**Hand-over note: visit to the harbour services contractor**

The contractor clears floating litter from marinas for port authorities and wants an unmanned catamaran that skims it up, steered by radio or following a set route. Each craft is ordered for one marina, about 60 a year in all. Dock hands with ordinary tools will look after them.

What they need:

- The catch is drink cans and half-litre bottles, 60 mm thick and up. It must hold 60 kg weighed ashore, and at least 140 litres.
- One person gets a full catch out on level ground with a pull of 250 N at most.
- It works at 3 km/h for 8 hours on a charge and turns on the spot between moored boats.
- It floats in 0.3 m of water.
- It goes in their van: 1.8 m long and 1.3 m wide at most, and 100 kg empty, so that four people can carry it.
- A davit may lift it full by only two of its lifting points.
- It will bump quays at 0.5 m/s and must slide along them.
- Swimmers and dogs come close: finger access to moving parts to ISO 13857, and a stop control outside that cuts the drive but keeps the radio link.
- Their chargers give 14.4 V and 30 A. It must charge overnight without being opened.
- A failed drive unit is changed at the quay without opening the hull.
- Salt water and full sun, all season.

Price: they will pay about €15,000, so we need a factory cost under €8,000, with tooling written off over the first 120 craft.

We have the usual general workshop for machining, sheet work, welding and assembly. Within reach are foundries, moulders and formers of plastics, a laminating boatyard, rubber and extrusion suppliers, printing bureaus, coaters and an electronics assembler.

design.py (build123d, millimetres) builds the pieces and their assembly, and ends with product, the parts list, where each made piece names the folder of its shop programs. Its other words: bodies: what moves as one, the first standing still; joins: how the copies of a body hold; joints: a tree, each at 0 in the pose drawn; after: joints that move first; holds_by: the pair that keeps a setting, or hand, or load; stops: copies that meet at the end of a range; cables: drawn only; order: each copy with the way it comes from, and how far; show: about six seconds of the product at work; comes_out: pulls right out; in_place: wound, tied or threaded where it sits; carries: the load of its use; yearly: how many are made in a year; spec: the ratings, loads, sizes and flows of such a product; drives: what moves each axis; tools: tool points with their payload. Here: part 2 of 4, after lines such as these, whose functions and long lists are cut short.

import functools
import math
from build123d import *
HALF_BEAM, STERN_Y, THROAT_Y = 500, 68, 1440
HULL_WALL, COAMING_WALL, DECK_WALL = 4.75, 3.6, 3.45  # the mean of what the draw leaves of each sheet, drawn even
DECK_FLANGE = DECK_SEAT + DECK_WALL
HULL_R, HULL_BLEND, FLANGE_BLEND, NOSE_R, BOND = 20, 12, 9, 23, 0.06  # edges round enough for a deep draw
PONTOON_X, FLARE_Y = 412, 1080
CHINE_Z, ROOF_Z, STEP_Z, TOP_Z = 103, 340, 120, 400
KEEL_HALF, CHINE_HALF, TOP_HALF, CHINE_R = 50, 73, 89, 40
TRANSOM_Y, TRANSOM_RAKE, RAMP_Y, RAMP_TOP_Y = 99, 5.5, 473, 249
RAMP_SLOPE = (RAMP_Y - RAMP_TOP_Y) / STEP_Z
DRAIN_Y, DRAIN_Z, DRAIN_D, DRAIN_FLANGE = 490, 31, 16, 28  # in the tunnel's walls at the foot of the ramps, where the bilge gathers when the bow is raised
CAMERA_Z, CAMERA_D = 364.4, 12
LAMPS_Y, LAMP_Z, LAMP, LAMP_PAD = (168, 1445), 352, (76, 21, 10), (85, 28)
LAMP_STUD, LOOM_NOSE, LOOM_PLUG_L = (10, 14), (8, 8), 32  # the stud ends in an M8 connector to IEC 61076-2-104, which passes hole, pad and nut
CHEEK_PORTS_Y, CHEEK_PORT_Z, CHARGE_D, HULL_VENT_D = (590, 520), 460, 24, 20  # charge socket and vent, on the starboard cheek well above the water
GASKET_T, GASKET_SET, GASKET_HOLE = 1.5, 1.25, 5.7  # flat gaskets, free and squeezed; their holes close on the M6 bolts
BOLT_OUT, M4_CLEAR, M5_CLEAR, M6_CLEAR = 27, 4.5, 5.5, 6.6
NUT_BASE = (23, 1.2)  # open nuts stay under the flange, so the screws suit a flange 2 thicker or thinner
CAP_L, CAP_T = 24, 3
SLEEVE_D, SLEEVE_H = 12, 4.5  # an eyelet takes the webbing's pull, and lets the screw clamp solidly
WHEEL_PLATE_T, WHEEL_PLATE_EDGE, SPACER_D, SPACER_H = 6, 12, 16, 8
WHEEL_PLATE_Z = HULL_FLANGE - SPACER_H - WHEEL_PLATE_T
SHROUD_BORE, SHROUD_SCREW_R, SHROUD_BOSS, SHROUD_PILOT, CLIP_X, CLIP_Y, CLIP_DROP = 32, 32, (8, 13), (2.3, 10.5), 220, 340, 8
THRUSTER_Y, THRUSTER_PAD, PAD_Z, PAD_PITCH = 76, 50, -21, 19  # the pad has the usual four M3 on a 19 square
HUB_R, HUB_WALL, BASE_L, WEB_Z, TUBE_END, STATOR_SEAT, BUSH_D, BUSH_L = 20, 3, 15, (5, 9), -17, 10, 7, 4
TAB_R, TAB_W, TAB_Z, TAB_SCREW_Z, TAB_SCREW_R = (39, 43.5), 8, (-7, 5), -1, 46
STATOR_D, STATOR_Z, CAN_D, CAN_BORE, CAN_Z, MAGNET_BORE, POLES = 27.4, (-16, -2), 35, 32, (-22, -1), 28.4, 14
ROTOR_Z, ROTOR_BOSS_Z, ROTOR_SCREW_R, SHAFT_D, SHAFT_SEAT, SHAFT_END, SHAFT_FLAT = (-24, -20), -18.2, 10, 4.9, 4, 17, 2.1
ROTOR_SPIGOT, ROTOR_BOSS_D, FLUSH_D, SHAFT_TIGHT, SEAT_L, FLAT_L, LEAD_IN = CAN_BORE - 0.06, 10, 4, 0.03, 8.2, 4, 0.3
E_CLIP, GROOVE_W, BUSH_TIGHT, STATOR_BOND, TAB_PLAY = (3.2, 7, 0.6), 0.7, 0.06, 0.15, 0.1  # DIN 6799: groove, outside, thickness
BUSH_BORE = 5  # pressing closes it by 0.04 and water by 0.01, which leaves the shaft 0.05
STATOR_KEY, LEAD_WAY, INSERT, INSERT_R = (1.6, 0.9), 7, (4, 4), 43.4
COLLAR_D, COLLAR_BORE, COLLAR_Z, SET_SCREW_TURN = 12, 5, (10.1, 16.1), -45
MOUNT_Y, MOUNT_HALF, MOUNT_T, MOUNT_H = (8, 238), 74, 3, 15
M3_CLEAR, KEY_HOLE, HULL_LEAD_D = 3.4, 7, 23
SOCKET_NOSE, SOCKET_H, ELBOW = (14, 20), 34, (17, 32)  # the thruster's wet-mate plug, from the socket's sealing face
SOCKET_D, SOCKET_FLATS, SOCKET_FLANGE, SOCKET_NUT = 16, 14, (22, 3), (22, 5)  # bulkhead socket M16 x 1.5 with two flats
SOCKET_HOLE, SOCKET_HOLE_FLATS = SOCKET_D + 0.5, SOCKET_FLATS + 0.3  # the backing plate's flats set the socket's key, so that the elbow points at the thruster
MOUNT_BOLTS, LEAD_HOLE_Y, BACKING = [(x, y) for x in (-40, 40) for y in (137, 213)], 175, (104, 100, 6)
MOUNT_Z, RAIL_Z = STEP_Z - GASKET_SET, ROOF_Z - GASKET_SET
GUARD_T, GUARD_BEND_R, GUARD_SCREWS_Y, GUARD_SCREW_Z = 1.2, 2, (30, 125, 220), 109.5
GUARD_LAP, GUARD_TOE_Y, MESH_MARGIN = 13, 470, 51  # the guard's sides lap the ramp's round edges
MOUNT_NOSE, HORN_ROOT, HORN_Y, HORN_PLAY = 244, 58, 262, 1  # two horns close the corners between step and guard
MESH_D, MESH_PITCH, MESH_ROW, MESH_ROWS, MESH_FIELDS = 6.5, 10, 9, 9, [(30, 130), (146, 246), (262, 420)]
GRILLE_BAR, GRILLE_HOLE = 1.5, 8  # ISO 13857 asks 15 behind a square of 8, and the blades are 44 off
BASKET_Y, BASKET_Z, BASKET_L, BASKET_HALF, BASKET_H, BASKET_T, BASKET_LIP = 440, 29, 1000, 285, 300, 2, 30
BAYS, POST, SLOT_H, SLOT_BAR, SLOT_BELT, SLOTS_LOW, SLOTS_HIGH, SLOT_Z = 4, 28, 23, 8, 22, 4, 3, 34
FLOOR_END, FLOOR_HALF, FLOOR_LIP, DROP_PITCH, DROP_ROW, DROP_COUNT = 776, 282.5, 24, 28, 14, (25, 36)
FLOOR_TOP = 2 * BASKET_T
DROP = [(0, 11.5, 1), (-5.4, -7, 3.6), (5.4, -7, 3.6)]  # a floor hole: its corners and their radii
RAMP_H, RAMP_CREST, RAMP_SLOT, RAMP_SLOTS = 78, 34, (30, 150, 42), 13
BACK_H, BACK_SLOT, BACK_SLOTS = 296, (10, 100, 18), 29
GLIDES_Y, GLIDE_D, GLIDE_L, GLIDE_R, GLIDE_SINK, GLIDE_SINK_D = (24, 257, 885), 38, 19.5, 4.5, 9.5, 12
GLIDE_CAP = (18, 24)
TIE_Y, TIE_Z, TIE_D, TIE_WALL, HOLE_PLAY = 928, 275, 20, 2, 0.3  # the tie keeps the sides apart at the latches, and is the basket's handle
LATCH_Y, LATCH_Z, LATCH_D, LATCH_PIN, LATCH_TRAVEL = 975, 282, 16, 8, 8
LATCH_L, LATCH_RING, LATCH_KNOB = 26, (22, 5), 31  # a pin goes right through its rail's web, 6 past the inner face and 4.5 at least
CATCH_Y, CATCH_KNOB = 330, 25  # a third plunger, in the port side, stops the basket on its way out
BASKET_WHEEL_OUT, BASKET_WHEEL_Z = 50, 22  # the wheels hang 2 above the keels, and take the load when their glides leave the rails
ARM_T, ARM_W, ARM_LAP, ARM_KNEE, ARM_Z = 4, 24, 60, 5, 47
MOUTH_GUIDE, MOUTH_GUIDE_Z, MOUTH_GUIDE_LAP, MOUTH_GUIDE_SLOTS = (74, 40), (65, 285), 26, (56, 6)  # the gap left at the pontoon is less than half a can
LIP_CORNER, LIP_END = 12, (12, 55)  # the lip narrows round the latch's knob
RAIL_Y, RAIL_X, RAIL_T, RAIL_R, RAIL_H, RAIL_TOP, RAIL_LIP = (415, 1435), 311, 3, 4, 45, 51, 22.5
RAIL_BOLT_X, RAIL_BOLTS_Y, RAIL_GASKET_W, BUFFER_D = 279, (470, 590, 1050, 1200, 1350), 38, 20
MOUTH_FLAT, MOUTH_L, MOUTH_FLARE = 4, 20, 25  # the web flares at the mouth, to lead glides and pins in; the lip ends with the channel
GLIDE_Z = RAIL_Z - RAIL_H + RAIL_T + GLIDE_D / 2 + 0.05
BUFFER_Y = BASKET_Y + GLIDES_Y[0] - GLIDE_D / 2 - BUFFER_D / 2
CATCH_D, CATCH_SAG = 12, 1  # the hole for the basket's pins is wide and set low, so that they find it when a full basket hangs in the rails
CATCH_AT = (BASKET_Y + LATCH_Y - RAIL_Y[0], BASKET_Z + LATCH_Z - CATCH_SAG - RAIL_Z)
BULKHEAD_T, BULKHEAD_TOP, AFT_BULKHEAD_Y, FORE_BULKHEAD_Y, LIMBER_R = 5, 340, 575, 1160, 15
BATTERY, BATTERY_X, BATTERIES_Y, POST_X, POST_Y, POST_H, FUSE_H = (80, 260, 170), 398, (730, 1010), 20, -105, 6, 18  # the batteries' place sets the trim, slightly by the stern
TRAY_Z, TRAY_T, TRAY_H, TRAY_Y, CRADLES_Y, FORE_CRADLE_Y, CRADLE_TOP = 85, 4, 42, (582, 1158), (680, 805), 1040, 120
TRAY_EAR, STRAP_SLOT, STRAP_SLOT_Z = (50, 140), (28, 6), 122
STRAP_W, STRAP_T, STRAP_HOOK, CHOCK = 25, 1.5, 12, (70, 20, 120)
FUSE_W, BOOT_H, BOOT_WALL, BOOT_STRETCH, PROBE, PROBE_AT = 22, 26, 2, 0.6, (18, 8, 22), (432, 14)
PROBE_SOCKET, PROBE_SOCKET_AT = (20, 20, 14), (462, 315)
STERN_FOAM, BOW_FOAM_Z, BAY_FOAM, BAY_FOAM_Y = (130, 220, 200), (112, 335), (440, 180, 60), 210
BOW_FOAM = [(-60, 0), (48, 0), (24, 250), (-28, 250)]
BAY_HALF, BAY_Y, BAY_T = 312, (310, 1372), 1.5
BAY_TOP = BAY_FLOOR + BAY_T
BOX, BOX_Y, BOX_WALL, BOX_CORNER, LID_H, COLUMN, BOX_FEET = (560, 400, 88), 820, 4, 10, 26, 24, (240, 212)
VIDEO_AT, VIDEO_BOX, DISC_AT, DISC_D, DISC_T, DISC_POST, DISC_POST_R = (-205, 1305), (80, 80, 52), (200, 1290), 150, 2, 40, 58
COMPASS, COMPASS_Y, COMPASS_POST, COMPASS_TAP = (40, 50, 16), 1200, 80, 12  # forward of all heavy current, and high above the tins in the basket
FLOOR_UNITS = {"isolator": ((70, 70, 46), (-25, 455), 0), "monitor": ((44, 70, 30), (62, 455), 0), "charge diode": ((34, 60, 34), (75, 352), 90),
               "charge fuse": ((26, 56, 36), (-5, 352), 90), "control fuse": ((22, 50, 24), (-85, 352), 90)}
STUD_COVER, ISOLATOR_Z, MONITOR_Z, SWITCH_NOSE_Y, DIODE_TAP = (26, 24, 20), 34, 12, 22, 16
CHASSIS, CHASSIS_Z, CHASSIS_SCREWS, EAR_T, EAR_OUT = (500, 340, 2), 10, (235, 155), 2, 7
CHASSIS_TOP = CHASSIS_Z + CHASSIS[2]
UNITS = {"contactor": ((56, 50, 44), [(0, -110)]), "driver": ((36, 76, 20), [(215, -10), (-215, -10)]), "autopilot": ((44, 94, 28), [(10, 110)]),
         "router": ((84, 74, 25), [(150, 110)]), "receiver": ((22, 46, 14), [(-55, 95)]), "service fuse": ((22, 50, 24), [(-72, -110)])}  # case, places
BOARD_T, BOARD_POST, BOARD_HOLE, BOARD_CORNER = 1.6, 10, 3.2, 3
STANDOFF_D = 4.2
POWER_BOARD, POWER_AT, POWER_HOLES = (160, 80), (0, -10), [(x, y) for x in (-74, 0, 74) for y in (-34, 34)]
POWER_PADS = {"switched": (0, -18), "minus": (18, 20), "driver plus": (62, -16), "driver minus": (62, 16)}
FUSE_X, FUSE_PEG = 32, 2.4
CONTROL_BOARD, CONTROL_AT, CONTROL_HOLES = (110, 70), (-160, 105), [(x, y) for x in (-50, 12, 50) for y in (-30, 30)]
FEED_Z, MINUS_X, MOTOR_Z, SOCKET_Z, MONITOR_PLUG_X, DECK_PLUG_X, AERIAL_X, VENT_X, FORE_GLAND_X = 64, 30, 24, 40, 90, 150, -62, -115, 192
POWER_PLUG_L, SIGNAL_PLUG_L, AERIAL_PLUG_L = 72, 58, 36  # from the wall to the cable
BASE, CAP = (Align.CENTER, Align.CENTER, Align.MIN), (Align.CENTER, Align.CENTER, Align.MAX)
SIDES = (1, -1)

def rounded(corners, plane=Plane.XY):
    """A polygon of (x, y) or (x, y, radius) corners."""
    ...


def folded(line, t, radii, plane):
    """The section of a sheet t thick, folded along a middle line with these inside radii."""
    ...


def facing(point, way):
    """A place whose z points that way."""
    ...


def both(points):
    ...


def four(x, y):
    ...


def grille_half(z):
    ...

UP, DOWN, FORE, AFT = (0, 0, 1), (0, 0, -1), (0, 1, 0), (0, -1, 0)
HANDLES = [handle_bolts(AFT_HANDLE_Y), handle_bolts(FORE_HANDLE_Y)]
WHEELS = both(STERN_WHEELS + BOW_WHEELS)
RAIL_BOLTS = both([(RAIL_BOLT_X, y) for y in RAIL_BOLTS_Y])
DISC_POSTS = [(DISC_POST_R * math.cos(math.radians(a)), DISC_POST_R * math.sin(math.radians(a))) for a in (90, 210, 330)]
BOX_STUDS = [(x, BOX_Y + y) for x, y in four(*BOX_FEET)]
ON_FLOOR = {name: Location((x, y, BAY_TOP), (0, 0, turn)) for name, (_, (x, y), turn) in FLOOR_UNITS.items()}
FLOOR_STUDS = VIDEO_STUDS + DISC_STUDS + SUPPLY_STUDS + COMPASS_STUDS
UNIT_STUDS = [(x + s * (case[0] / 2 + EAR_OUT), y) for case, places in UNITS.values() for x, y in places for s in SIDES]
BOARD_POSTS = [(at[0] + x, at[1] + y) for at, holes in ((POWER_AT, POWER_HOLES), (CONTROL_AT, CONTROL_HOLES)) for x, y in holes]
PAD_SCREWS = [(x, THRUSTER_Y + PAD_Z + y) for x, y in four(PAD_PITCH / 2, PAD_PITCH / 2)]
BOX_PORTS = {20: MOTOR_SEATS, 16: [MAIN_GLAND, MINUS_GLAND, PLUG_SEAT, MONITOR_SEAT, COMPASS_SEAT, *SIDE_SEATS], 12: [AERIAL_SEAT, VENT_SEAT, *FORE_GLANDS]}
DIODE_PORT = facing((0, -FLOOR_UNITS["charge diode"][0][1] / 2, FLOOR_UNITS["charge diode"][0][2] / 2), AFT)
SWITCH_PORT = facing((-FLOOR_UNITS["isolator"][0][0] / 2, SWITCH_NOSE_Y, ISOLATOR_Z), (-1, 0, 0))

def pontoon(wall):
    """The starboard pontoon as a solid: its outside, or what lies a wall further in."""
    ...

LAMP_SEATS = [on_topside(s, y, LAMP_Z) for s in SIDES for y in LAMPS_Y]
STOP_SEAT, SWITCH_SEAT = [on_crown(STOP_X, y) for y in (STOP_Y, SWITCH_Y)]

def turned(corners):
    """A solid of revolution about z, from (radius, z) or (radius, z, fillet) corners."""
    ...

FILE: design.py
def make_rotor_end():
    with BuildPart() as end:
        with Locations((0, 0, ROTOR_Z[0])):
            Cylinder(CAN_D / 2, CAN_Z[0] - ROTOR_Z[0], align=BASE)
            Cylinder(ROTOR_SPIGOT / 2, ROTOR_Z[1] - ROTOR_Z[0], align=BASE)
            Cylinder(ROTOR_BOSS_D / 2, ROTOR_BOSS_Z - ROTOR_Z[0], align=BASE)
        chamfer(end.edges().filter_by(GeomType.CIRCLE).filter_by_position(Axis.Z, ROTOR_Z[1], ROTOR_Z[1]).sort_by(SortBy.RADIUS)[-1], LEAD_IN)
        Hole(SHAFT_SEAT / 2)
        with GridLocations(2 * ROTOR_SCREW_R, 0, 2, 1):
            Hole(1.5)  # M3
        with GridLocations(0, 2 * ROTOR_SCREW_R, 1, 2):
            Hole(FLUSH_D / 2)
    return end.part


def make_thruster_shaft():
    with BuildPart() as shaft:
        with Locations((0, 0, ROTOR_BOSS_Z)):
            Cylinder(SHAFT_D / 2, SHAFT_END - ROTOR_BOSS_Z, align=BASE)
            Cylinder((SHAFT_SEAT + SHAFT_TIGHT) / 2, SEAT_L, align=CAP)  # pressed into the rotor end
        chamfer(shaft.edges().group_by(Axis.Z)[0] + shaft.edges().group_by(Axis.Z)[-1], LEAD_IN)
        with BuildSketch(Plane.XY.offset(ROTOR_Z[0])):  # groove for the clip, which takes the pull astern
            Circle(SHAFT_D / 2)
            Circle(E_CLIP[0] / 2, mode=Mode.SUBTRACT)
        extrude(amount=-GROOVE_W, mode=Mode.SUBTRACT)
        with Locations((SHAFT_FLAT, 0, sum(COLLAR_Z) / 2)):
            Box(2, SHAFT_D, FLAT_L, align=(Align.MIN, Align.CENTER, Align.CENTER), mode=Mode.SUBTRACT)
    return shaft.part


def make_shaft_collar():
    with BuildPart() as collar:
        Cylinder(COLLAR_D / 2, COLLAR_Z[1] - COLLAR_Z[0])
        chamfer(collar.edges().group_by(Axis.Z)[-1], LEAD_IN)
        Hole(COLLAR_BORE / 2)
        Cylinder(1.5, COLLAR_D, rotation=(0, 90, 0), align=BASE, mode=Mode.SUBTRACT)  # M3
    return collar.part


def make_stator():
    """Twelve wound teeth, potted against the water."""
    with BuildPart() as stator:
        with BuildSketch(Plane.XY.offset(STATOR_Z[0])):
            Circle(STATOR_D / 2)
            with PolarLocations(STATOR_D / 2, 12, 15):
                Rectangle(3, 1.4, mode=Mode.SUBTRACT)
            Circle(STATOR_SEAT / 2, mode=Mode.SUBTRACT)
            Rectangle(STATOR_SEAT / 2 + STATOR_KEY[1] + STATOR_BOND, STATOR_KEY[0] + 2 * STATOR_BOND, align=(Align.MIN, Align.CENTER), mode=Mode.SUBTRACT)
        extrude(amount=STATOR_Z[1] - STATOR_Z[0])
    return stator.part


def make_magnet_ring():
    with BuildPart() as ring:
        with BuildSketch(Plane.XY.offset(CAN_Z[0])):
            Circle(CAN_D / 2)
            Circle(CAN_BORE / 2, mode=Mode.SUBTRACT)
        extrude(amount=CAN_Z[1] - CAN_Z[0])
        with BuildSketch(Plane.XY.offset(STATOR_Z[0])):
            with PolarLocations(MAGNET_BORE / 2, POLES):
                Rectangle(2.4, 5, align=(Align.MIN, Align.CENTER))
        extrude(amount=STATOR_Z[1] - STATOR_Z[0])
    return ring.part


def make_bush():
    with BuildPart() as bush:
        Cylinder((BUSH_D + BUSH_TIGHT) / 2, BUSH_L, align=CAP)
        chamfer(bush.edges().group_by(Axis.Z)[0], 0.3)
        Cylinder(5.5, 1, align=BASE)
        Hole(BUSH_BORE / 2)
    return bush.part


MOUNT_THREADS = [facing((s * MOUNT_HALF, y, GUARD_SCREW_Z - MOUNT_Z), (s, 0, 0)) for s in SIDES for y in GUARD_SCREWS_Y]


def make_thruster_mount():
    """The channel under a pontoon's step, from its top face on the pontoon's middle line."""
    x, t = MOUNT_HALF - MOUNT_T / 2, MOUNT_T
    with BuildPart() as mount:
        extrude(folded([(-x, -MOUNT_H), (-x, -t / 2), (x, -t / 2), (x, -MOUNT_H)], t, [t], Plane.XZ.offset(-MOUNT_Y[0])), amount=MOUNT_Y[0] - MOUNT_Y[1])
        neck, tip, relief = MOUNT_HALF - 2.5 * t, MOUNT_HALF - HORN_PLAY, MOUNT_Y[1] + t
        horn = [(neck, MOUNT_Y[1], 0), (neck, relief, t / 2), (tip, relief, 1), (tip, HORN_Y, 1), (tip - t, HORN_Y, 1), (HORN_ROOT, MOUNT_NOSE, 8)]
        extrude(rounded(horn + [(-x, y, r) for x, y, r in horn[::-1]]), amount=-t)
        for points, d in ((MOUNT_BOLTS, M6_CLEAR), ([(0, LEAD_HOLE_Y)], SOCKET_HOLE), (PAD_SCREWS, M3_CLEAR), ([(0, THRUSTER_Y + TAB_SCREW_Z)], KEY_HOLE)):
            with Locations(*points):  # the last is the key's way to the thruster's upper arm screw
                Hole(d / 2)
        with Locations(*MOUNT_THREADS):
            Hole(2, 2 * t)  # M4
    return mount.part


def flatted(d, across):
    """A circle, with two flats if their width across is given."""
    with BuildSketch(mode=Mode.PRIVATE) as shape:
        Circle(d / 2)
        if across:
            Rectangle(across, 2 * d, mode=Mode.INTERSECT)
    return shape.sketch


def step_plate(t, bolt_d, lead_d, lead_flats=0):
    with BuildPart() as plate:
        with BuildSketch():
            RectangleRounded(BACKING[0], BACKING[1], 8)
            with Locations(*((x, y - LEAD_HOLE_Y) for x, y in MOUNT_BOLTS)):
                Circle(bolt_d / 2, mode=Mode.SUBTRACT)
            add(flatted(lead_d, lead_flats), mode=Mode.SUBTRACT)
        extrude(amount=t)
    return plate.part


def make_backing_plate():
    return step_plate(BACKING[2], 6, SOCKET_HOLE, SOCKET_HOLE_FLATS)  # M6


def make_mount_gasket():
    return step_plate(GASKET_T, GASKET_HOLE, HULL_LEAD_D)


def make_thruster_guard():
    """A perforated trough that carries the keel line on under the step. No gap to hull or mount is as wide as its holes."""
    half, low, top = MOUNT_HALF + GUARD_T / 2, GUARD_T / 2, MOUNT_Z - 0.5
    line = [(half, top), (half, CHINE_Z), (grille_half(low), low)]
    front = lambda z: RAMP_Y + GUARD_LAP - z * RAMP_SLOPE
    slant = math.hypot(1, (half - KEEL_HALF) / CHINE_Z)
    toe, below, above = (front(0) - GUARD_TOE_Y) / RAMP_SLOPE, CHINE_Z - GUARD_BEND_R, CHINE_Z + GUARD_BEND_R  # the front edge crosses the bends squarely
    rows = [(k, CHINE_Z / 2 + (k - (MESH_ROWS - 1) / 2) * MESH_ROW / slant) for k in range(MESH_ROWS)]
    mesh = [(y, z) for k, z in rows for start, end in MESH_FIELDS for y in range(start + MESH_PITCH // 2 * (k % 2), end + 1, MESH_PITCH) if y < front(z) - MESH_MARGIN]
    with BuildPart() as guard:
        extrude(folded(line + [(-x, z) for x, z in line[::-1]], GUARD_T, [GUARD_BEND_R], Plane.XZ.offset(-MOUNT_Y[0])), amount=MOUNT_Y[0] - GUARD_TOE_Y)
        side = Plane((KEEL_HALF, 0, 0), x_dir=FORE, z_dir=(CHINE_Z, 0, KEEL_HALF - half))
        with BuildSketch(side):
            with Locations(*((y, z * slant) for y, z in mesh)):
                Circle(MESH_D / 2)
            Polygon((GUARD_TOE_Y, toe * slant), (front(below), below * slant), (front(below), 2 * STEP_Z), (RAMP_Y, 2 * STEP_Z), (RAMP_Y, toe * slant), align=None)
        cut = extrude(amount=8, both=True, mode=Mode.SUBTRACT)
        add(cut.mirror(Plane.YZ), mode=Mode.SUBTRACT)
        extrude(rounded([(front(below), above), (front(below), top), (front(top - above + below), top)], Plane.YZ), amount=2 * half, both=True, mode=Mode.SUBTRACT)
        with Locations(*(facing((0, y, GUARD_SCREW_Z), (1, 0, 0)) for y in GUARD_SCREWS_Y)):
            Hole(M4_CLEAR / 2)
    return guard.part


def make_guard_grille():
    """A mesh of square holes across the guard's aft end, drawn flat with y up."""
    top, pitch, rim = MOUNT_Z - 0.5, GRILLE_BAR + GRILLE_HOLE, 2 * GRILLE_BAR
    edge = [(grille_half(min(z, CHINE_Z)) + GUARD_T / 2, z, r) for z, r in ((0, 2), (CHINE_Z, 0), (top, 2))]
    with BuildPart() as grille:
        with BuildSketch():
            add(rounded(edge + [(-x, z, r) for x, z, r in edge[::-1]]))
            for row in range(int((top - 2 * rim) / pitch)):
                foot = rim + GRILLE_BAR + row * pitch
                with Locations((0, foot + GRILLE_HOLE / 2)):
                    with GridLocations(pitch, 0, 2 * int((grille_half(foot) - rim) / pitch - 0.5) + 1, 1):
                        RectangleRounded(GRILLE_HOLE, GRILLE_HOLE, 1, mode=Mode.SUBTRACT)
        extrude(amount=GUARD_T)
    return grille.part


# ======== Basket and rails

def basket_side(s, plungers):
    x, t = s * (BASKET_HALF + BASKET_T / 2), BASKET_T
    bay = (BASKET_L - POST) / BAYS
    rows = [SLOT_Z + SLOT_H / 2 + k * (SLOT_H + SLOT_BAR) + (k >= SLOTS_LOW) * (SLOT_BELT - SLOT_BAR) for k in range(SLOTS_LOW + SLOTS_HIGH)]
    with BuildPart() as side:
        extrude(folded([(x - s * FLOOR_LIP, t / 2), (x, t / 2), (x, BASKET_H - t / 2), (x - s * BASKET_LIP, BASKET_H - t / 2)], t, [t], Plane.XZ), amount=-BASKET_L)
        edge, end, start = x - s * BASKET_LIP, x - s * LIP_END[0], BASKET_L - LIP_END[1]
        extrude(rounded([(edge, start), (end, start + BASKET_LIP - LIP_END[0], LIP_CORNER), (end, BASKET_L), (edge, BASKET_L)], Plane.XY.offset(BASKET_H)), amount=-t, mode=Mode.SUBTRACT)
        corners = side.edges().filter_by(Axis.Z).filter_by(lambda e: e.center().Z > BASKET_H - t).group_by(Axis.Y)
        fillet(corners[0] + corners[1], LIP_CORNER)
        fillet(side.edges().filter_by(Axis.Z).filter_by(lambda e: e.center().Z > BASKET_H - t).group_by(Axis.Y)[-1], LIP_CORNER / 3)
        with BuildSketch(Plane.YZ.offset(x)):
            with Locations(*((POST / 2 + (k + 0.5) * bay, z) for k in range(BAYS) for z in rows)):
                RectangleRounded(bay - POST, SLOT_H, 4)
            with Locations(*((y, GLIDE_Z - BASKET_Z) for y in GLIDES_Y)):
                Circle(M6_CLEAR / 2)
            for centre, d in (((TIE_Y, TIE_Z), TIE_D), *(((y, LATCH_Z), LATCH_D) for y in plungers)):
                with Locations(centre):
                    Circle((d + HOLE_PLAY) / 2)
        extrude(amount=t, both=True, mode=Mode.SUBTRACT)
    return side.part


def make_starboard_side():
    return basket_side(1, [LATCH_Y])


def make_port_side():
    return basket_side(-1, [LATCH_Y, CATCH_Y])


TIE_L = 2 * (BASKET_HALF + BASKET_T)


def make_basket_tie():
    with BuildPart() as tie:
        Cylinder(TIE_D / 2, TIE_L)
        Hole(TIE_D / 2 - TIE_WALL)
    return tie.part


DROP_START = (-(DROP_COUNT[1] - 1) / 2 * DROP_ROW, 40)


def make_basket_floor():
    drop = rounded(DROP).wire()
    holes = [drop.moved(Pos(DROP_START[0] + j * DROP_ROW, DROP_START[1] + (i + j % 2 / 2) * DROP_PITCH)) for j in range(DROP_COUNT[1]) for i in range(DROP_COUNT[0])]
    with BuildPart() as floor:
        extrude(Face(rounded([(-FLOOR_HALF, 0), (FLOOR_HALF, 0), (FLOOR_HALF, FLOOR_END), (-FLOOR_HALF, FLOOR_END)]).wire(), holes), amount=BASKET_T, dir=UP, clean=False)
    return floor.part


def make_basket_back():
    t, (w, h, pitch) = BASKET_T, BACK_SLOT
    with BuildPart() as back:
        extrude(folded([(t / 2, FLOOR_TOP), (t / 2, BACK_H - t / 2), (BASKET_LIP / 2, BACK_H - t / 2)], t, [t], Plane.YZ), amount=BASKET_HALF, both=True)
        with BuildSketch(Plane.XZ):
            with Locations((0, BACK_H / 2)):
                with GridLocations(pitch, h + SLOT_BELT / 2, BACK_SLOTS, 2):
                    SlotOverall(h, w, rotation=90)
        extrude(amount=-t, mode=Mode.SUBTRACT)
    return back.part


def make_basket_ramp():
    """A slotted sill under the open mouth: it keeps what sinks, but once the craft is lifted out, litter heaped higher can slide over it until the mouth has its gate. Afloat, headway holds floating litter against the back."""
    t, (w, h, pitch) = BASKET_T, RAMP_SLOT
    wall = FLOOR_END - 3 * t
    crest, toe = Vector(0, wall + RAMP_CREST, RAMP_H), Vector(0, BASKET_L - t, FLOOR_TOP + t / 2)
    with BuildPart() as ramp:
        extrude(folded([(wall, FLOOR_TOP), (wall, RAMP_H), (crest.Y, crest.Z), (toe.Y, toe.Z)], t, [t], Plane.YZ), amount=BASKET_HALF, both=True)
        with BuildSketch(Plane((crest + toe) / 2, x_dir=(1, 0, 0), z_dir=Vector(1, 0, 0).cross(toe - crest))):
            with GridLocations(pitch, 0, RAMP_SLOTS, 1):
                RectangleRounded(w, h, 4)
        extrude(amount=t, both=True, mode=Mode.SUBTRACT)
    return ramp.part


def make_wheel_arm():
    """Welded on a bottom corner of the basket; drawn flat, with x out from the basket's end and y up from the keels."""
    axle = (BASKET_WHEEL_OUT, BASKET_WHEEL_Z)
    with BuildPart() as arm:
        with BuildSketch():
            add(folded([(-ARM_LAP, ARM_Z), (ARM_KNEE, ARM_Z), axle], ARM_W, [ARM_W / 2], Plane.XY))
            with Locations(axle):
                Circle(ARM_W / 2)
                Circle(M6_CLEAR / 2, mode=Mode.SUBTRACT)
        extrude(amount=ARM_T / 2, both=True)
        fillet(arm.edges().filter_by(Axis.Z).group_by(Axis.X)[0], ARM_T)
    return arm.part


def make_mouth_guide():
    """Welded beside the basket's mouth, it leads litter in; drawn from its middle height, with x out from the basket's side and y ahead of its end."""
    t, (out, ahead), (low, high), (w, count) = BASKET_T, MOUTH_GUIDE, MOUTH_GUIDE_Z, MOUTH_GUIDE_SLOTS
    root, tip = (t / 2, -2 * t), (out - t / 2, ahead)
    slope = Vector(tip) - Vector(root)
    with BuildPart() as guide:
        extrude(folded([(t / 2, -MOUTH_GUIDE_LAP), root, tip], t, [t], Plane.XY), amount=(high - low) / 2, both=True)
        fillet(guide.faces().sort_by(Axis.X)[-1].edges().sort_by(SortBy.LENGTH)[:2], LIP_CORNER)
        with BuildSketch(Plane((Vector(root) + Vector(tip)) / 2, x_dir=slope, z_dir=slope.cross(Vector(0, 0, 1)))):
            with GridLocations(0, SLOT_H + SLOT_BAR, 1, count):
                RectangleRounded(w, SLOT_H, 4)
        extrude(amount=2 * t, both=True, mode=Mode.SUBTRACT)
    return guide.part


def make_glide():
    with BuildPart() as glide:
        Cylinder(GLIDE_D / 2, GLIDE_L, align=BASE)
        fillet(glide.edges().group_by(Axis.Z)[-1], GLIDE_R)
        with Locations((0, 0, GLIDE_L)):
            CounterBoreHole(M6_CLEAR / 2, GLIDE_SINK_D / 2, GLIDE_SINK)
    return glide.part


def make_glide_cap():
    with BuildPart() as cap:
        Cylinder(GLIDE_CAP[0] / 2, GLIDE_CAP[1], align=BASE)
        fillet(cap.edges().group_by(Axis.Z)[-1], 3)
        with BuildSketch():
            RegularPolygon(NUTS[6][0] / 2, 6, major_radius=False)
        extrude(amount=GLIDE_CAP[1] - 4, mode=Mode.SUBTRACT)
    return cap.part


def rail(s):
    """A channel under the tunnel's roof, from the top of its web."""
    t, length, bend = RAIL_T, RAIL_Y[1] - RAIL_Y[0], RAIL_T + RAIL_R + 1
    knee, out, on = length + MOUTH_FLAT, MOUTH_L * math.sin(math.radians(MOUTH_FLARE)), MOUTH_L * math.cos(math.radians(MOUTH_FLARE))
    line = [(-s * RAIL_TOP, -t / 2), (-s * t / 2, -t / 2), (-s * t / 2, t / 2 - RAIL_H), (-s * RAIL_LIP, t / 2 - RAIL_H)]
    with BuildPart() as channel:
        extrude(folded(line, t, [RAIL_R], Plane.XZ), amount=-length)
        web = -s * t / 2
        extrude(folded([(web, length), (web, knee), (web + s * out, knee + on)], t, [RAIL_R], Plane.XY.offset(-bend)), amount=2 * bend - RAIL_H)
        with Locations(*((s * (RAIL_BOLT_X - RAIL_X), y - RAIL_Y[0]) for y in RAIL_BOLTS_Y)):
            Hole(M6_CLEAR / 2, 2 * t)
        for (y, z), d in (((BUFFER_Y - RAIL_Y[0], GLIDE_Z - RAIL_Z), M6_CLEAR), (CATCH_AT, CATCH_D)):
            with Locations(facing((0, y, z), (s, 0, 0))):
                Hole(d / 2, t)
    return channel.part


def make_rail_gasket():
    """A strip that seals a rail's bolts, from the first of them."""
    length = RAIL_BOLTS_Y[-1] - RAIL_BOLTS_Y[0]
    with BuildPart() as gasket:
        with BuildSketch():
            with Locations((0, length / 2)):
                RectangleRounded(RAIL_GASKET_W, length + RAIL_GASKET_W, 4)
            with Locations(*((0, y - RAIL_BOLTS_Y[0]) for y in RAIL_BOLTS_Y)):
                Circle(GASKET_HOLE / 2, mode=Mode.SUBTRACT)
        extrude(amount=GASKET_T)
    return gasket.part


def make_starboard_rail():
    return rail(1)


def make_port_rail():
    return rail(-1)


# ======== Inside the pontoons

def frame(y, top):
    """The inside of the starboard pontoon across y, a bond line small and with a limber hole at its foot, drawn flat with y up from the keel."""
    cut = pontoon(HULL_WALL + BOND).intersect(Face.make_rect(4 * HALF_BEAM, 4 * TOP_Z, Plane.XZ.offset(-y))).faces()[0]
    with BuildSketch(mode=Mode.PRIVATE) as outline:
        add(Plane.XZ.offset(-y).to_local_coords(cut).moved(Pos(-PONTOON_X, 0)))
        Rectangle(4 * TOP_HALF, 2 * top, mode=Mode.INTERSECT)
        with Locations((0, cut.bounding_box().min.Z)):
            Circle(LIMBER_R, mode=Mode.SUBTRACT)
    return outline.sketch


def make_aft_bulkhead():
    with BuildPart() as bulkhead:
        extrude(frame(AFT_BULKHEAD_Y, BULKHEAD_TOP), amount=BULKHEAD_T, dir=UP)
    return bulkhead.part


def make_fore_bulkhead():
    with BuildPart() as bulkhead:
        extrude(frame(FORE_BULKHEAD_Y + BULKHEAD_T, BULKHEAD_TOP), amount=BULKHEAD_T, dir=UP)
    return bulkhead.part


TRAY_HALF = BATTERY[0] / 2 + TRAY_T + 4.5


def cradle_at(y):
    x = BATTERY_X - PONTOON_X
    with BuildPart() as cradle:
        with BuildSketch():
            add(frame(y, CRADLE_TOP))
            add(rounded([(x - TRAY_HALF - BOND, TRAY_Z, 2 * TRAY_T), (x + TRAY_HALF + BOND, TRAY_Z, 2 * TRAY_T), (x + TRAY_HALF + BOND, 2 * CRADLE_TOP), (x - TRAY_HALF - BOND, 2 * CRADLE_TOP)]), mode=Mode.SUBTRACT)
            with Locations((x - TRAY_HALF, TRAY_Z)):  # the tray's inboard wall stands free
                Rectangle(TRAY_HALF, 2 * CRADLE_TOP, align=(Align.CENTER, Align.MIN), mode=Mode.SUBTRACT)
        extrude(amount=BULKHEAD_T, dir=UP)
    return cradle.part


def make_tray_cradle():
    return cradle_at(CRADLES_Y[0])


def make_fore_cradle():
    """It stands under the front battery, where the pontoon narrows."""
    return cradle_at(FORE_CRADLE_Y + BULKHEAD_T)


def make_battery_tray():
    """A trough with a tall slotted ear on either side of each battery, where a hand reaches the strap's hooks from above."""
    x, t, (width, height) = TRAY_HALF - TRAY_T / 2, TRAY_T, TRAY_EAR
    with BuildPart() as tray:
        extrude(folded([(-x, TRAY_H), (-x, t / 2), (x, t / 2), (x, TRAY_H)], t, [t], Plane.XZ), amount=TRAY_Y[0] - TRAY_Y[1])
        with BuildSketch(*(Plane.YZ.offset(s * x) for s in SIDES)):
            with Locations(*((y - TRAY_Y[0], 0) for y in BATTERIES_Y)):
                add(rounded([(-width, TRAY_H), (width, TRAY_H), (width / 2, height, 8), (-width / 2, height, 8)]))
                with Locations((0, STRAP_SLOT_Z)):
                    RectangleRounded(*STRAP_SLOT, 1, mode=Mode.SUBTRACT)
        extrude(amount=t / 2, both=True)
    return tray.part


def make_stern_foam():
    with BuildPart() as foam:
        Box(*STERN_FOAM, align=BASE)
    return foam.part


def make_bow_foam():
    with BuildPart() as foam:
        extrude(rounded(BOW_FOAM), amount=BOW_FOAM_Z[1] - BOW_FOAM_Z[0])
    return foam.part


def make_bay_foam():
    with BuildPart() as foam:
        Box(*BAY_FOAM, align=BASE)
    return foam.part


def make_battery():
    with BuildPart() as battery:
        Box(*BATTERY, align=BASE)
        fillet(battery.edges().filter_by(Axis.Z), 5)
        with Locations(*((s * POST_X, POST_Y, BATTERY[2]) for s in SIDES)):
            Cylinder(9, POST_H, align=BASE)
            with Locations((0, 0, POST_H)):
                Hole(3, 14)  # M6
    return battery.part


def make_battery_strap():
    """Webbing over the battery, with a flat hook at each end and a cam buckle on top."""
    t, top, bar = STRAP_T, TRAY_T + BATTERY[2], STRAP_SLOT_Z + STRAP_SLOT[1] / 2
    inner, outer = TRAY_HALF - TRAY_T - t / 2, TRAY_HALF + t / 2
    side = [(inner, bar + STRAP_HOOK), (inner, bar - t / 2), (outer, bar - t / 2), (outer, TRAY_EAR[1]), ((BATTERY[0] + t) / 2, top + t / 2)]
    with BuildPart() as strap:
        extrude(folded(side + [(-x, z) for x, z in side[::-1]], t, [0.2], Plane.XZ), amount=STRAP_W / 2, both=True)
        with Locations((0, 0, top + t)):
            Box(26, STRAP_W + 6, 7, align=BASE)
    return strap.part


def make_battery_chock():
    with BuildPart() as chock:
        Box(*CHOCK, align=BASE)
    return chock.part


def make_terminal_fuse():
    with BuildPart() as fuse:
        Box(FUSE_W, FUSE_W, FUSE_H, align=BASE)
        fillet(fuse.edges().filter_by(Axis.Z), 3)
        Hole(M6_CLEAR / 2)
    return fuse.part


def make_terminal_boot():
    """A cap that is stretched over fuse and bolt, with a port for the link ahead and one for the feed on top."""
    inside, height, t = FUSE_W - BOOT_STRETCH, BOOT_H, BOOT_WALL
    with BuildPart() as boot:
        Box(inside + 2 * t, inside + 2 * t, height + t, align=BASE)
        fillet(boot.edges().filter_by(Axis.Z) + boot.edges().group_by(Axis.Z)[-1], 3)
        with BuildSketch():
            RectangleRounded(inside, inside, 3)
        extrude(amount=height, mode=Mode.SUBTRACT)
        Hole(3.75)
        with Locations(facing((0, 0, FUSE_H + 3.6), FORE)):
            Cylinder(3.75, inside, align=BASE, mode=Mode.SUBTRACT)
    return boot.part


def make_leak_probe():
    with BuildPart() as probe:
        Box(*PROBE, align=BASE)
        fillet(probe.edges().filter_by(Axis.Y), 2)
        with GridLocations(PROBE[0] / 2, 0, 2, 1):
            Cylinder(1, 5, align=CAP)  # electrodes
    return probe.part


def make_probe_socket():
    """The probe's tail ends in it, high on the bulkhead where a hand reaches the plug."""
    with BuildPart() as socket:
        Box(*PROBE_SOCKET, align=BASE)
        fillet(socket.edges().filter_by(Axis.Z), 3)
        with Locations((0, 0, PROBE_SOCKET[2])):
            Cylinder(LOOM_NOSE[0] / 2, LOOM_NOSE[1], align=BASE)
    return socket.part


# ======== Equipment bay

def make_bay_floor():
    """Spreads the rails' bolts over the bridge, and carries boxes, supply units, compass and aerial on flush studs."""
    with BuildPart() as floor:
        with BuildSketch():
            with Locations((0, sum(BAY_Y) / 2)):
                RectangleRounded(2 * BAY_HALF, BAY_Y[1] - BAY_Y[0], 20)
            for points, d in ((RAIL_BOLTS, M6_CLEAR), (BOX_STUDS, 5), (FLOOR_STUDS, 4)):
                with Locations(*points):
                    Circle(d / 2, mode=Mode.SUBTRACT)
            with Locations((0, BOX_Y)):  # lightening window under the box
                RectangleRounded(BOX[0] - 120, BOX[1] - 100, 30, mode=Mode.SUBTRACT)
        extrude(amount=BAY_T)
    return floor.part


LID_SCREWS = four(BOX[0] / 2 - COLUMN / 2 - 1, BOX[1] / 2 - COLUMN / 2 - 1)


def box_wall(height):
    """The enclosure's wall with its four corner columns, on a floor."""
    with BuildPart(mode=Mode.PRIVATE) as shell:
        with BuildSketch():
            RectangleRounded(BOX[0], BOX[1], BOX_CORNER)
        extrude(amount=height)
        chamfer(shell.edges().group_by(Axis.Z)[0], 2)
        with BuildSketch(Plane.XY.offset(BOX_WALL)):
            Rectangle(BOX[0] - 2 * BOX_WALL, BOX[1] - 2 * BOX_WALL)
            with Locations(*four(BOX[0] / 2, BOX[1] / 2)):
                RectangleRounded(2 * COLUMN, 2 * COLUMN, 8, mode=Mode.SUBTRACT)
        extrude(amount=height, mode=Mode.SUBTRACT)
    return shell.part

def make_control_box():
    with BuildPart() as box:
        add(box_wall(BOX[2]))
        with BuildSketch():
            with Locations(*four(BOX_FEET[0], BOX_FEET[1] - 6)):
                RectangleRounded(24, 30, 6)
        extrude(amount=BOX_WALL)
        with Locations(*four(*BOX_FEET)):
            Hole(M5_CLEAR / 2)
        with Locations(*four(*CHASSIS_SCREWS)):
            Cylinder(7, CHASSIS_Z, align=BASE)
            with Locations((0, 0, CHASSIS_Z)):
                Hole(2.5, 7.5)  # M5
        with Locations(*((x, y, BOX[2]) for x, y in LID_SCREWS)):
            Hole(3, 16)  # M6
        for d, seats in BOX_PORTS.items():
            with Locations(*seats):
                Hole(d / 2 + 0.1, BOX_WALL + 1)
    return box.part


def make_box_lid():
    """Drawn on its back, with the gasket that is foamed into its rim."""
    with BuildPart() as lid:
        add(box_wall(LID_H))
        with Locations(*(facing((x, y, 0), DOWN) for x, y in LID_SCREWS)):
            CounterBoreHole(M6_CLEAR / 2, 5.75, 8)
    return lid.part


def make_chassis():
    with BuildPart() as chassis:
        with BuildSketch():
            RectangleRounded(CHASSIS[0], CHASSIS[1], 8)
            for points, d in ((four(*CHASSIS_SCREWS), M5_CLEAR), (UNIT_STUDS, 4), (BOARD_POSTS, STANDOFF_D)):
                with Locations(*points):
                    Circle(d / 2, mode=Mode.SUBTRACT)
        extrude(amount=CHASSIS[2])
    return chassis.part


def board(size, holes):
    with BuildPart() as bare:
        with BuildSketch():
            RectangleRounded(*size, BOARD_CORNER)
            with Locations(*holes):
                Circle(BOARD_HOLE / 2, mode=Mode.SUBTRACT)
        extrude(amount=BOARD_T)
    return bare.part


def make_power_board():
    with BuildPart() as bare:
        add(board(POWER_BOARD, POWER_HOLES))
        with Locations(*both([(FUSE_X, POWER_PADS["switched"][1])])):  # pegs of the fuse holders
            Hole(FUSE_PEG / 2)
    return bare.part


def make_control_board():
    return board(CONTROL_BOARD, CONTROL_HOLES)


def make_ground_plane():
    with BuildPart() as disc:
        with BuildSketch():
            Circle(DISC_D / 2)
            with Locations(*DISC_POSTS):
                Circle(M4_CLEAR / 2, mode=Mode.SUBTRACT)
        extrude(amount=DISC_T)
    return disc.part


# ======== Bought units

def cased(size):
    """A unit's case with a fixing ear on either side."""
    with BuildPart(mode=Mode.PRIVATE) as case:
        Box(*size, align=BASE)
        fillet(case.edges().filter_by(Axis.Z), 3)
        chamfer(case.edges().group_by(Axis.Z)[-1], 1)
        with BuildSketch():
            SlotCenterToCenter(size[0] + 2 * EAR_OUT, 12)
            with GridLocations(size[0] + 2 * EAR_OUT, 0, 2, 1):
                Circle(M4_CLEAR / 2, mode=Mode.SUBTRACT)
        extrude(amount=EAR_T)
    return case.part


STUD_Y = 14


def make_contactor():
    size = UNITS["contactor"][0]
    with BuildPart() as contactor:
        add(cased(size))
        with BuildSketch(Plane.XY.offset(size[2])):
            with GridLocations(0, 2 * STUD_Y, 1, 2):
                RegularPolygon(7.5, 6)
        extrude(amount=11)
        with Locations((0, 0, size[2])):
            Box(36, 2, 14, align=BASE)  # barrier between the main studs
            with GridLocations(0, 2 * STUD_Y, 1, 2):
                Cylinder(4, 15, align=BASE)
    return contactor.part


def make_motor_driver():
    size = UNITS["driver"][0]
    with BuildPart() as driver:
        add(cased(size))
        with Locations((0, 0, size[2])):
            with GridLocations(0, 4, 1, 5):
                Box(size[0], 2, 10, mode=Mode.SUBTRACT)  # cooling fins
        with Locations((0, -size[1] / 2, MOTOR_Z - CHASSIS_TOP)):
            Box(20, 24, 12)  # keyed three-pole motor plug
    return driver.part


def make_autopilot():
    size = UNITS["autopilot"][0]
    with BuildPart() as autopilot:
        add(cased(size))
        with Locations((0, 0, size[2])):
            Box(38, 38, 12, align=BASE)  # inertial block
    return autopilot.part


def make_router():
    size = UNITS["router"][0]
    with BuildPart() as router:
        add(cased(size))
        with Locations((0, -size[1] / 2, size[2] / 2)):
            with GridLocations(20, 0, 2, 1):
                Box(14, 16, 12, mode=Mode.SUBTRACT)  # network sockets
    return router.part


def make_receiver():
    with BuildPart() as receiver:
        add(cased(UNITS["receiver"][0]))
        with Locations((0, 15, UNITS["receiver"][0][2])):
            Cylinder(3, 70, align=BASE)  # stub aerial
    return receiver.part


def fuse_holder(size):
    with BuildPart() as block:
        add(cased(size))
        with Locations((0, 0, size[2])):
            Box(size[0] - 8, size[1] / 3, 4, align=BASE)  # hinged cover of the fuse
    return block.part


def make_charge_fuse():
    return fuse_holder(FLOOR_UNITS["charge fuse"][0])


def make_service_fuse():
    return fuse_holder(UNITS["service fuse"][0])


def make_control_fuse():
    return fuse_holder(FLOOR_UNITS["control fuse"][0])


def make_charge_diode():
    with BuildPart() as diode:
        add(cased(FLOOR_UNITS["charge diode"][0]))
        with Locations(DIODE_PORT):
            Hole(10, DIODE_TAP)  # M20 x 1.5
    return diode.part


def studded(size, z):
    """A case with a covered main stud at each end: the battery's aft, the load's forward."""
    with BuildPart(mode=Mode.PRIVATE) as case:
        add(cased(size))
        with Locations((0, 0, z)):
            with GridLocations(0, size[1] + STUD_COVER[1], 1, 2):
                Box(*STUD_COVER)
    return case.part


def make_battery_monitor():
    with BuildPart() as monitor:
        add(studded(FLOOR_UNITS["monitor"][0], MONITOR_Z))
    return monitor.part


def make_compass():
    with BuildPart() as compass:
        add(cased(COMPASS))
    return compass.part


def make_compass_post():
    with BuildPart() as post:
        with BuildSketch():
            RegularPolygon(4, 6, major_radius=False)
        extrude(amount=COMPASS_POST)
        with Locations((0, 0, 0), (0, 0, COMPASS_POST - COMPASS_TAP)):
            Cylinder(2, COMPASS_TAP, align=BASE, mode=Mode.SUBTRACT)  # M4
    return post.part


def make_isolator_body():
    size = FLOOR_UNITS["isolator"][0]
    with BuildPart() as body:
        add(studded(size, ISOLATOR_Z))
        with Locations(SWITCH_PORT):  # connector for the deck's on/off button
            Cylinder(LOOM_NOSE[0] / 2, LOOM_NOSE[1], align=BASE)
        with Locations((0, 0, size[2])):
            Hole(6.05, 12)
            with Locations((0, 0, -7.9)):
                Cylinder(9.3, 4, align=CAP, mode=Mode.SUBTRACT)
    return body.part


def make_isolator_knob():
    with BuildPart() as knob:
        Box(12, 46, 20, align=BASE)
        fillet(knob.edges().filter_by(Axis.Z) + knob.edges().group_by(Axis.Z)[-1], 4)
        Cylinder(24, 5, align=BASE)
        Cylinder(6, 8, align=CAP)
        with Locations((0, 0, -8)):
            Cylinder(9, 3, align=CAP)  # the cam inside keeps the knob in
    return knob.part


def make_video_box():
    with BuildPart() as box:
        add(cased(VIDEO_BOX))
        with Locations((0, 0, VIDEO_BOX[2] - 12)):
            Box(VIDEO_BOX[0] + 2, VIDEO_BOX[1] + 2, 3)  # rim of its lid
        with Locations((0, 0, VIDEO_BOX[2] / 2 - 4)):
            Cylinder(8, VIDEO_BOX[1] + 30, rotation=(90, 0, 0))  # glands
    return box.part


def make_data_aerial():
    return turned([(0, 0), (36, 0), (34, 15, 6), (0, 15)])


def make_satellite_aerial():
    return turned([(0, -14), (6, -14), (6, 0), (30, 0), (29, 22, 8), (0, 22)])


def make_camera():
    return turned([(0, -34), (CAMERA_D / 2, -34), (CAMERA_D / 2, 0), (9, 0), (9, 9, 2), (5, 9), (4, 12, 3), (0, 12)])


def make_side_lamp():
    with BuildPart() as lamp:
        with BuildSketch():
            RectangleRounded(LAMP[0], LAMP[1], 6)
        extrude(amount=LAMP[2])
        fillet(lamp.edges().group_by(Axis.Z)[-1], 4)
        Cylinder(LAMP_STUD[0] / 2, LAMP_STUD[1], align=CAP)
        Cylinder(LOOM_NOSE[0] / 2, LAMP_STUD[1] + LOOM_NOSE[1], align=CAP)
    return lamp.part


def make_lamp_pad():
    with BuildPart() as pad:
        with BuildSketch():
            RectangleRounded(*LAMP_PAD, 8)
            Circle(LAMP_STUD[0] / 2, mode=Mode.SUBTRACT)
        extrude(amount=GASKET_T)
    return pad.part


def make_drain_nut():
    """The plug's socket: a nut whose flange is bonded inside the hull, so that the plug comes out with the deck on."""
    with BuildPart() as nut:
        add(hex_nut(DRAIN_D, 24, 8))
        add(tube(DRAIN_D, DRAIN_FLANGE, 2))
    return nut.part


def make_drain_plug():
    r = DRAIN_FLANGE / 2
    with BuildPart() as plug:
        add(turned([(0, -14), (DRAIN_D / 2, -14), (DRAIN_D / 2, 0), (r, 0), (r, 4, 1.5), (0, 4)]))
        extrude(rounded([(2 - r, 4), (r - 2, 4), (r - 2, 15, 4), (2 - r, 15, 4)], Plane.XZ), amount=2, both=True)  # wing for the fingers
    return plug.part


def make_hull_socket():
    """Its flange lies in the hull's hole and seals under the backing plate, a nut holds it from inside, and its nose reaches through the mount."""
    (d, reach), (flange, t) = SOCKET_NOSE, SOCKET_FLANGE
    with BuildPart() as socket:
        add(turned([(0, -reach), (d / 2, -reach), (d / 2, -t), (flange / 2, -t), (flange / 2, 0), (0, 0)]))
        extrude(flatted(SOCKET_D, SOCKET_FLATS), amount=SOCKET_H)
    return socket.part


def make_thruster_plug():
    """An elbow with a locking ring, drawn on its socket."""
    (d, reach), (aft, drop) = SOCKET_NOSE, ELBOW
    with BuildPart() as plug:
        add(turned([(0, -reach), (d / 2, -reach), (d / 2, 10 - reach), (10, 10 - reach, 1), (10, -reach - 4, 1), (7, -reach - 4), (7, -drop - 7, 4), (0, -drop - 7)]))
        with Locations(facing((0, 0, -drop), AFT)):
            Cylinder(5.5, aft, align=BASE)
    return plug.part


def gland(d, af, height, bore):
    with BuildPart() as part:
        Cylinder(d / 2, 8, align=CAP)
        with BuildSketch():
            RegularPolygon(af / 2, 6, major_radius=False)
        extrude(amount=3.5)
        add(turned([(0, 0), (0.4 * af, 0), (0.4 * af, 5.5), (0.56 * af, 5.5), (0.56 * af, height - 5, 4), (0.4 * af, height), (0, height)]))
        Hole(bore / 2)
    return part.part


def breather(d, length):
    return turned([(0, -length), (d / 2, -length), (d / 2, 0), (0.75 * d, 0), (0.75 * d, 9, 3), (0, 9)])


def make_lead_clip():
    with BuildPart() as clip:
        Box(20, 20, 2, align=BASE)
        Box(10, 8, CLIP_DROP + 5, align=BASE)
        with Locations((0, 0, CLIP_DROP)):
            Cylinder(2.6, 10, rotation=(90, 0, 0), mode=Mode.SUBTRACT)
    return clip.part


def make_charge_socket():
    return turned([(0, -22), (CHARGE_D / 2, -22), (CHARGE_D / 2, 0), (17, 0), (17, 4), (14, 4), (14, 15, 3), (0, 15)])  # with its screw cap on


def make_signal_socket():
    return turned([(0, -12), (8, -12), (8, 0), (10, 0), (10, 12), (6, 12), (6, 3), (0, 3)])


def make_signal_plug():
    """Like the other plugs, it is drawn on its socket."""
    return turned([(0, 3), (6, 3), (6, 12), (10, 12), (10, 26), (8, 26), (8, SIGNAL_PLUG_L - 10), (6, SIGNAL_PLUG_L), (0, SIGNAL_PLUG_L)])


def make_loom_plug():
    r, depth = LOOM_NOSE[0] / 2, LOOM_NOSE[1]
    return turned([(0, depth), (r, depth), (r, 1), (5.5, 1), (5.5, 14), (4.5, 14), (4.5, LOOM_PLUG_L - 8), (3, LOOM_PLUG_L), (0, LOOM_PLUG_L)])


def make_power_socket():
    return turned([(0, -14), (10, -14), (10, 0), (13, 0), (13, 3), (10, 3), (10, 14), (0, 14)])


def make_power_plug():
    return turned([(0, 14), (10, 14), (10, 4), (13, 4, 1), (13, 24, 1), (11, 24), (11, POWER_PLUG_L - 20), (6.5, POWER_PLUG_L), (0, POWER_PLUG_L)])


def make_aerial_socket():
    return turned([(0, -12), (6, -12), (6, 0), (8.5, 0), (8.5, 3), (5.5, 3), (5.5, 12), (0, 12)])


def make_aerial_plug():
    return turned([(0, 12), (5.5, 12), (5.5, 5), (7.5, 5), (7.5, 18), (4.5, 18), (3, AERIAL_PLUG_L), (0, AERIAL_PLUG_L)])


def make_stop_body():
    with BuildPart() as body:
        add(turned([(0, -13), (11, -13), (11, 0), (14.75, 0), (14.75, 11, 1.2), (9.15, 11), (9.15, 5), (0, 5)]))
    return body.part


def make_stop_head():
    return turned([(0, 10.2), (9, 10.2), (9, 20), (20, 20, 1.5), (20, 39, 9.5), (0, 39)])


def make_stop_contacts():
    with BuildPart() as contacts:
        with Locations((0, 0, -13)):
            Box(29.5, 29.5, 6, align=CAP)
            with GridLocations(10, 0, 2, 1):
                Box(9.7, 38, 34, align=CAP)
    return contacts.part


def make_switch_body():
    return turned([(0, -34), (8, -34), (8, -16), (9.5, -16), (9.5, 0), (11, 0), (11, 2, 1), (7.1, 2), (7.1, -6), (0, -6)])


def make_switch_button():
    return turned([(0, -3), (7, -3), (7, 2, 0.5), (0, 2)])


def make_latch_body():
    with BuildPart() as body:
        Cylinder(LATCH_D / 2, LATCH_L, align=CAP)
        with BuildSketch():
            RegularPolygon(9.5, 6, major_radius=False)
        extrude(amount=8)
        Hole(LATCH_PIN / 2 + 0.03)
    return body.part


def plunger_pin(knob):
    r, tip = LATCH_PIN / 2, -LATCH_L - LATCH_TRAVEL
    return turned([(0, tip), (r - 0.5, tip), (r, tip + 0.5), (r, 8.3), (9.5, 8.3), (10, 19, 5), (knob / 2, 25, 2), (knob / 2 - 0.5, 37.3, 6), (0, 37.3)])


def make_latch_pin():
    return plunger_pin(LATCH_KNOB)


def make_catch_pin():
    return plunger_pin(CATCH_KNOB)


def make_buffer():
    with BuildPart() as buffer:
        Cylinder(BUFFER_D / 2, 15, align=BASE)
        Cylinder(3, 8, align=BASE, mode=Mode.SUBTRACT)  # M6
    return buffer.part


# ======== Standard parts

BUTTON_HEADS = {3: (5.7, 1.65, 2), 4: (7.6, 2.2, 2.5), 5: (9.5, 2.75, 3), 6: (10.5, 3.3, 4)}  # ISO 7380: head, height, key
CAP_HEADS = {3: (5.5, 3, 2.5), 6: (10, 6, 5)}  # ISO 4762
PAN_HEADS = {2.9: (5.5, 2.4)}
NUTS = {4: (7, 3.2, 5), 5: (8, 4.7, 6.2), 6: (10, 5.2, 7)}  # ISO 10511: across flats, hexagon, height
WASHERS = {5: (5.3, 10, 1)}  # ISO 7089
SEAL_WASHER = (6.4, 16, 2)


def socket_screw(d, length, head, height, key):
    with BuildPart() as screw:
        add(turned([(0, -length), (0.4 * d, -length), (d / 2, 0.1 * d - length), (d / 2, 0), *head, (0, height)]))
        with BuildSketch(Plane.XY.offset(height)):
            RegularPolygon(key / 2, 6, major_radius=False)
        extrude(amount=-max(0.6 * height, 0.7 * key), mode=Mode.SUBTRACT)
    return screw.part


@functools.cache
def button_screw(d, length):
    across, height, key = BUTTON_HEADS[d]
    return socket_screw(d, length, [(across / 2, 0), (across / 2, 0.15 * height), (0.4 * across, 0.75 * height, height), (0.24 * across, height)], height, key)


@functools.cache
def cap_screw(d, length):
    across, height, key = CAP_HEADS[d]
    return socket_screw(d, length, [(across / 2, 0), (across / 2, height, 0.1 * d)], height, key)


@functools.cache
def tapping_screw(d, length):
    across, height = PAN_HEADS[d]
    with BuildPart() as screw:
        add(turned([(0, -length), (0.1 * d, -length), (d / 2, 0.8 * d - length), (d / 2, 0), (across / 2, 0), (across / 2, height, 0.45 * height), (0, height)]))
        with Locations((0, 0, height)):
            for turn in (0, 90):
                Box(0.55 * across, 0.12 * across, height, rotation=(0, 0, turn), mode=Mode.SUBTRACT)
    return screw.part


@functools.cache
def hex_nut(d, af, height):
    with BuildPart() as nut:
        with BuildSketch():
            RegularPolygon(af / 2, 6, major_radius=False)
            Circle(d / 2, mode=Mode.SUBTRACT)
        extrude(amount=height)
    return nut.part


@functools.cache
def lock_nut(d):
    af, hexagon, height = NUTS[d]
    with BuildPart() as nut:
        add(hex_nut(d, af, hexagon))
        add(turned([(d / 2, hexagon), (0.47 * af, hexagon), (0.4 * af, height), (d / 2, height)]))
    return nut.part


@functools.cache
def acorn_screw(length):
    """M6, with a domed hexagon head on a captive washer."""
    with BuildPart() as screw:
        add(turned([(0, -length), (2.4, -length), (3, 0.6 - length), (3, 0), (7, 0), (7, 1), (4.75, 1), (4.75, 13, 4.7), (0, 13)]))
        add(hex_nut(6, 10, 5.8))
    return screw.part


def make_plate_screw():
    """ISO 7380-2 M6 x 20, a button head with a collar."""
    with BuildPart() as screw:
        add(button_screw(6, 20))
        add(tube(6, 13.6, 1.2))
    return screw.part


def make_captive_nut():
    with BuildPart() as nut:
        add(tube(6, *NUT_BASE))
        with PolarLocations(0.37 * NUT_BASE[0], 6, 30):  # the glue keys through these
            Hole(1.5)
        add(hex_nut(6, 10, NUT_BASE[1] + 5))
    return nut.part


@functools.cache
def tube(bore, outside, height):
    with BuildPart() as ring:
        Cylinder(outside / 2, height, align=BASE)
        if bore:
            Hole(bore / 2)
    return ring.part


def make_insert():
    with BuildPart() as insert:
        Cylinder(INSERT[0] / 2, INSERT[1], align=CAP)
        Hole(1.5)
    return insert.part


def make_e_clip():
    with BuildPart() as clip:
        add(tube(*E_CLIP))
        Box(E_CLIP[1], 2.7, 2, align=(Align.MIN, Align.CENTER, Align.CENTER), mode=Mode.SUBTRACT)
    return clip.part


# ======== Places that the assembly and the product share

def flat(points, z, turn=0):
    return [Location((x, y, z), (turn, 0, 0)) for x, y in points]


def handle_seat(a, b, z):
    return Location(((a[0] + b[0]) / 2, (a[1] + b[1]) / 2, z), (0, 0, math.degrees(math.atan2(a[0] - b[0], b[1] - a[1]))))


def plate_seats(bolts):
    """A wheel plate to starboard, and the same turned over to port."""
    x, y = bolts[0]
    return [Pos(x, y, WHEEL_PLATE_Z), Location((-x, y, WHEEL_PLATE_Z + WHEEL_PLATE_T), (0, 180, 0))]


def upright(s, y, x=PONTOON_X):
    """A flat piece stood up across the craft, its thickness ahead of y."""
    return Plane((s * x, y + BULKHEAD_T * (s > 0), 0), x_dir=(s, 0, 0), z_dir=(0, -s, 0)).location


HANDLE_SEATS = [handle_seat((s * a[0], a[1]), (s * b[0], b[1]), DECK_FLANGE) for s in SIDES for a, b in HANDLES]
CAP_TOP = DECK_FLANGE + SLEEVE_H + CAP_T
BATTERY_Z = TRAY_Z + TRAY_T
POST_TOP = BATTERY_Z + BATTERY[2] + POST_H
BATTERIES = both([(BATTERY_X, y) for y in BATTERIES_Y])
CHOCKS = both([(BATTERY_X, BATTERIES_Y[0] + (k - 0.5) * (BATTERY[1] + CHOCK[1])) for k in range(3)])
PLUS_POSTS, MINUS_POSTS = [[(x + s * POST_X, y + POST_Y) for x, y in BATTERIES] for s in (-1, 1)]
BACKING_TOP = STEP_Z + HULL_WALL + BACKING[2]
STEP_SOCKETS, STEP_NUTS = [flat(both([(PONTOON_X, LEAD_HOLE_Y)]), z) for z in (STEP_Z + HULL_WALL - GASKET_SET, BACKING_TOP)]
PROBES = flat(both([(PROBE_AT[0], CRADLES_Y[0] - PROBE[1] / 2)]), PROBE_AT[1])
PROBE_SOCKETS = [facing((s * PROBE_SOCKET_AT[0], AFT_BULKHEAD_Y + BULKHEAD_T, PROBE_SOCKET_AT[1]), FORE) for s in SIDES]
ON_ISOLATOR = ON_FLOOR["isolator"] * Pos(0, 0, FLOOR_UNITS["isolator"][0][2])
CHARGE_PLUG_SEAT, SWITCH_PLUG_SEAT = ON_FLOOR["charge diode"] * DIODE_PORT, ON_FLOOR["isolator"] * SWITCH_PORT
ON_COMPASS_POSTS = Pos(0, COMPASS_Y, BAY_TOP + COMPASS_POST)
SEALED = Pos(0, 0, GASKET_SET)
ON_STOP, ON_SWITCH = STOP_SEAT * SEALED, SWITCH_SEAT * SEALED
SUNK = Pos(0, 0, GASKET_SET - GASKET_T)
BOARD_Z = CHASSIS_TOP + BOARD_POST
GLIDE_SEATS = [facing((s * (BASKET_HALF + BASKET_T), BASKET_Y + y, GLIDE_Z), (s, 0, 0)) for s in SIDES for y in GLIDES_Y]
PLUNGER_SEATS = [facing((s * (BASKET_HALF - LATCH_RING[1]), BASKET_Y + y, BASKET_Z + LATCH_Z), (-s, 0, 0)) for s, y in ((1, LATCH_Y), (-1, LATCH_Y), (-1, CATCH_Y))]
*LATCH_SEATS, CATCH_SEAT = PLUNGER_SEATS
BASKET_CORNERS = [(s, y, out) for s in SIDES for y, out in ((BASKET_Y, -1), (BASKET_Y + BASKET_L, 1))]
WHEEL_ARMS = [Plane((s * (BASKET_HALF + BASKET_T + ARM_T / 2), y, 0), x_dir=(0, out, 0), z_dir=(out, 0, 0)).location for s, y, out in BASKET_CORNERS]
MOUTH_GUIDES = [Location((s * (BASKET_HALF + BASKET_T), BASKET_Y + BASKET_L, sum(MOUTH_GUIDE_Z) / 2), (0, 180 * (s < 0), 0)) for s in SIDES]
BASKET_AXLES = [facing((s * (BASKET_HALF + BASKET_T + ARM_T), y + out * BASKET_WHEEL_OUT, BASKET_WHEEL_Z), (-s, 0, 0)) for s, y, out in BASKET_CORNERS]
AXLES = flat(WHEELS, WHEEL_PLATE_Z) + BASKET_AXLES
BUFFER_SEATS = [facing((s * (RAIL_X - RAIL_T), BUFFER_Y, GLIDE_Z), (-s, 0, 0)) for s in SIDES]
GUARD_SEATS = [facing((s * PONTOON_X + k * (MOUNT_HALF + GUARD_T), y, GUARD_SCREW_Z), (k, 0, 0)) for k in SIDES for s in SIDES for y in GUARD_SCREWS_Y]
FLIP = Rot(180, 0, 0)
IN_HULL, IN_DECK, IN_WALL = [Pos(0, 0, -wall) * FLIP for wall in (HULL_WALL, DECK_WALL, BOX_WALL)]
LAMP_PLUGS = [seat * SEALED * Pos(0, 0, -LAMP_STUD[1]) * FLIP for seat in LAMP_SEATS]
PROBE_PLUGS = [seat * Pos(0, 0, PROBE_SOCKET[2]) for seat in PROBE_SOCKETS]

if __name__ == "__main__":
    once = functools.cache(lambda make: make())
    washer5 = tube(*WASHERS[5])
    big_gland, small_gland = gland(16, 19, 25, 9.5), gland(12, 15, 22, 5)
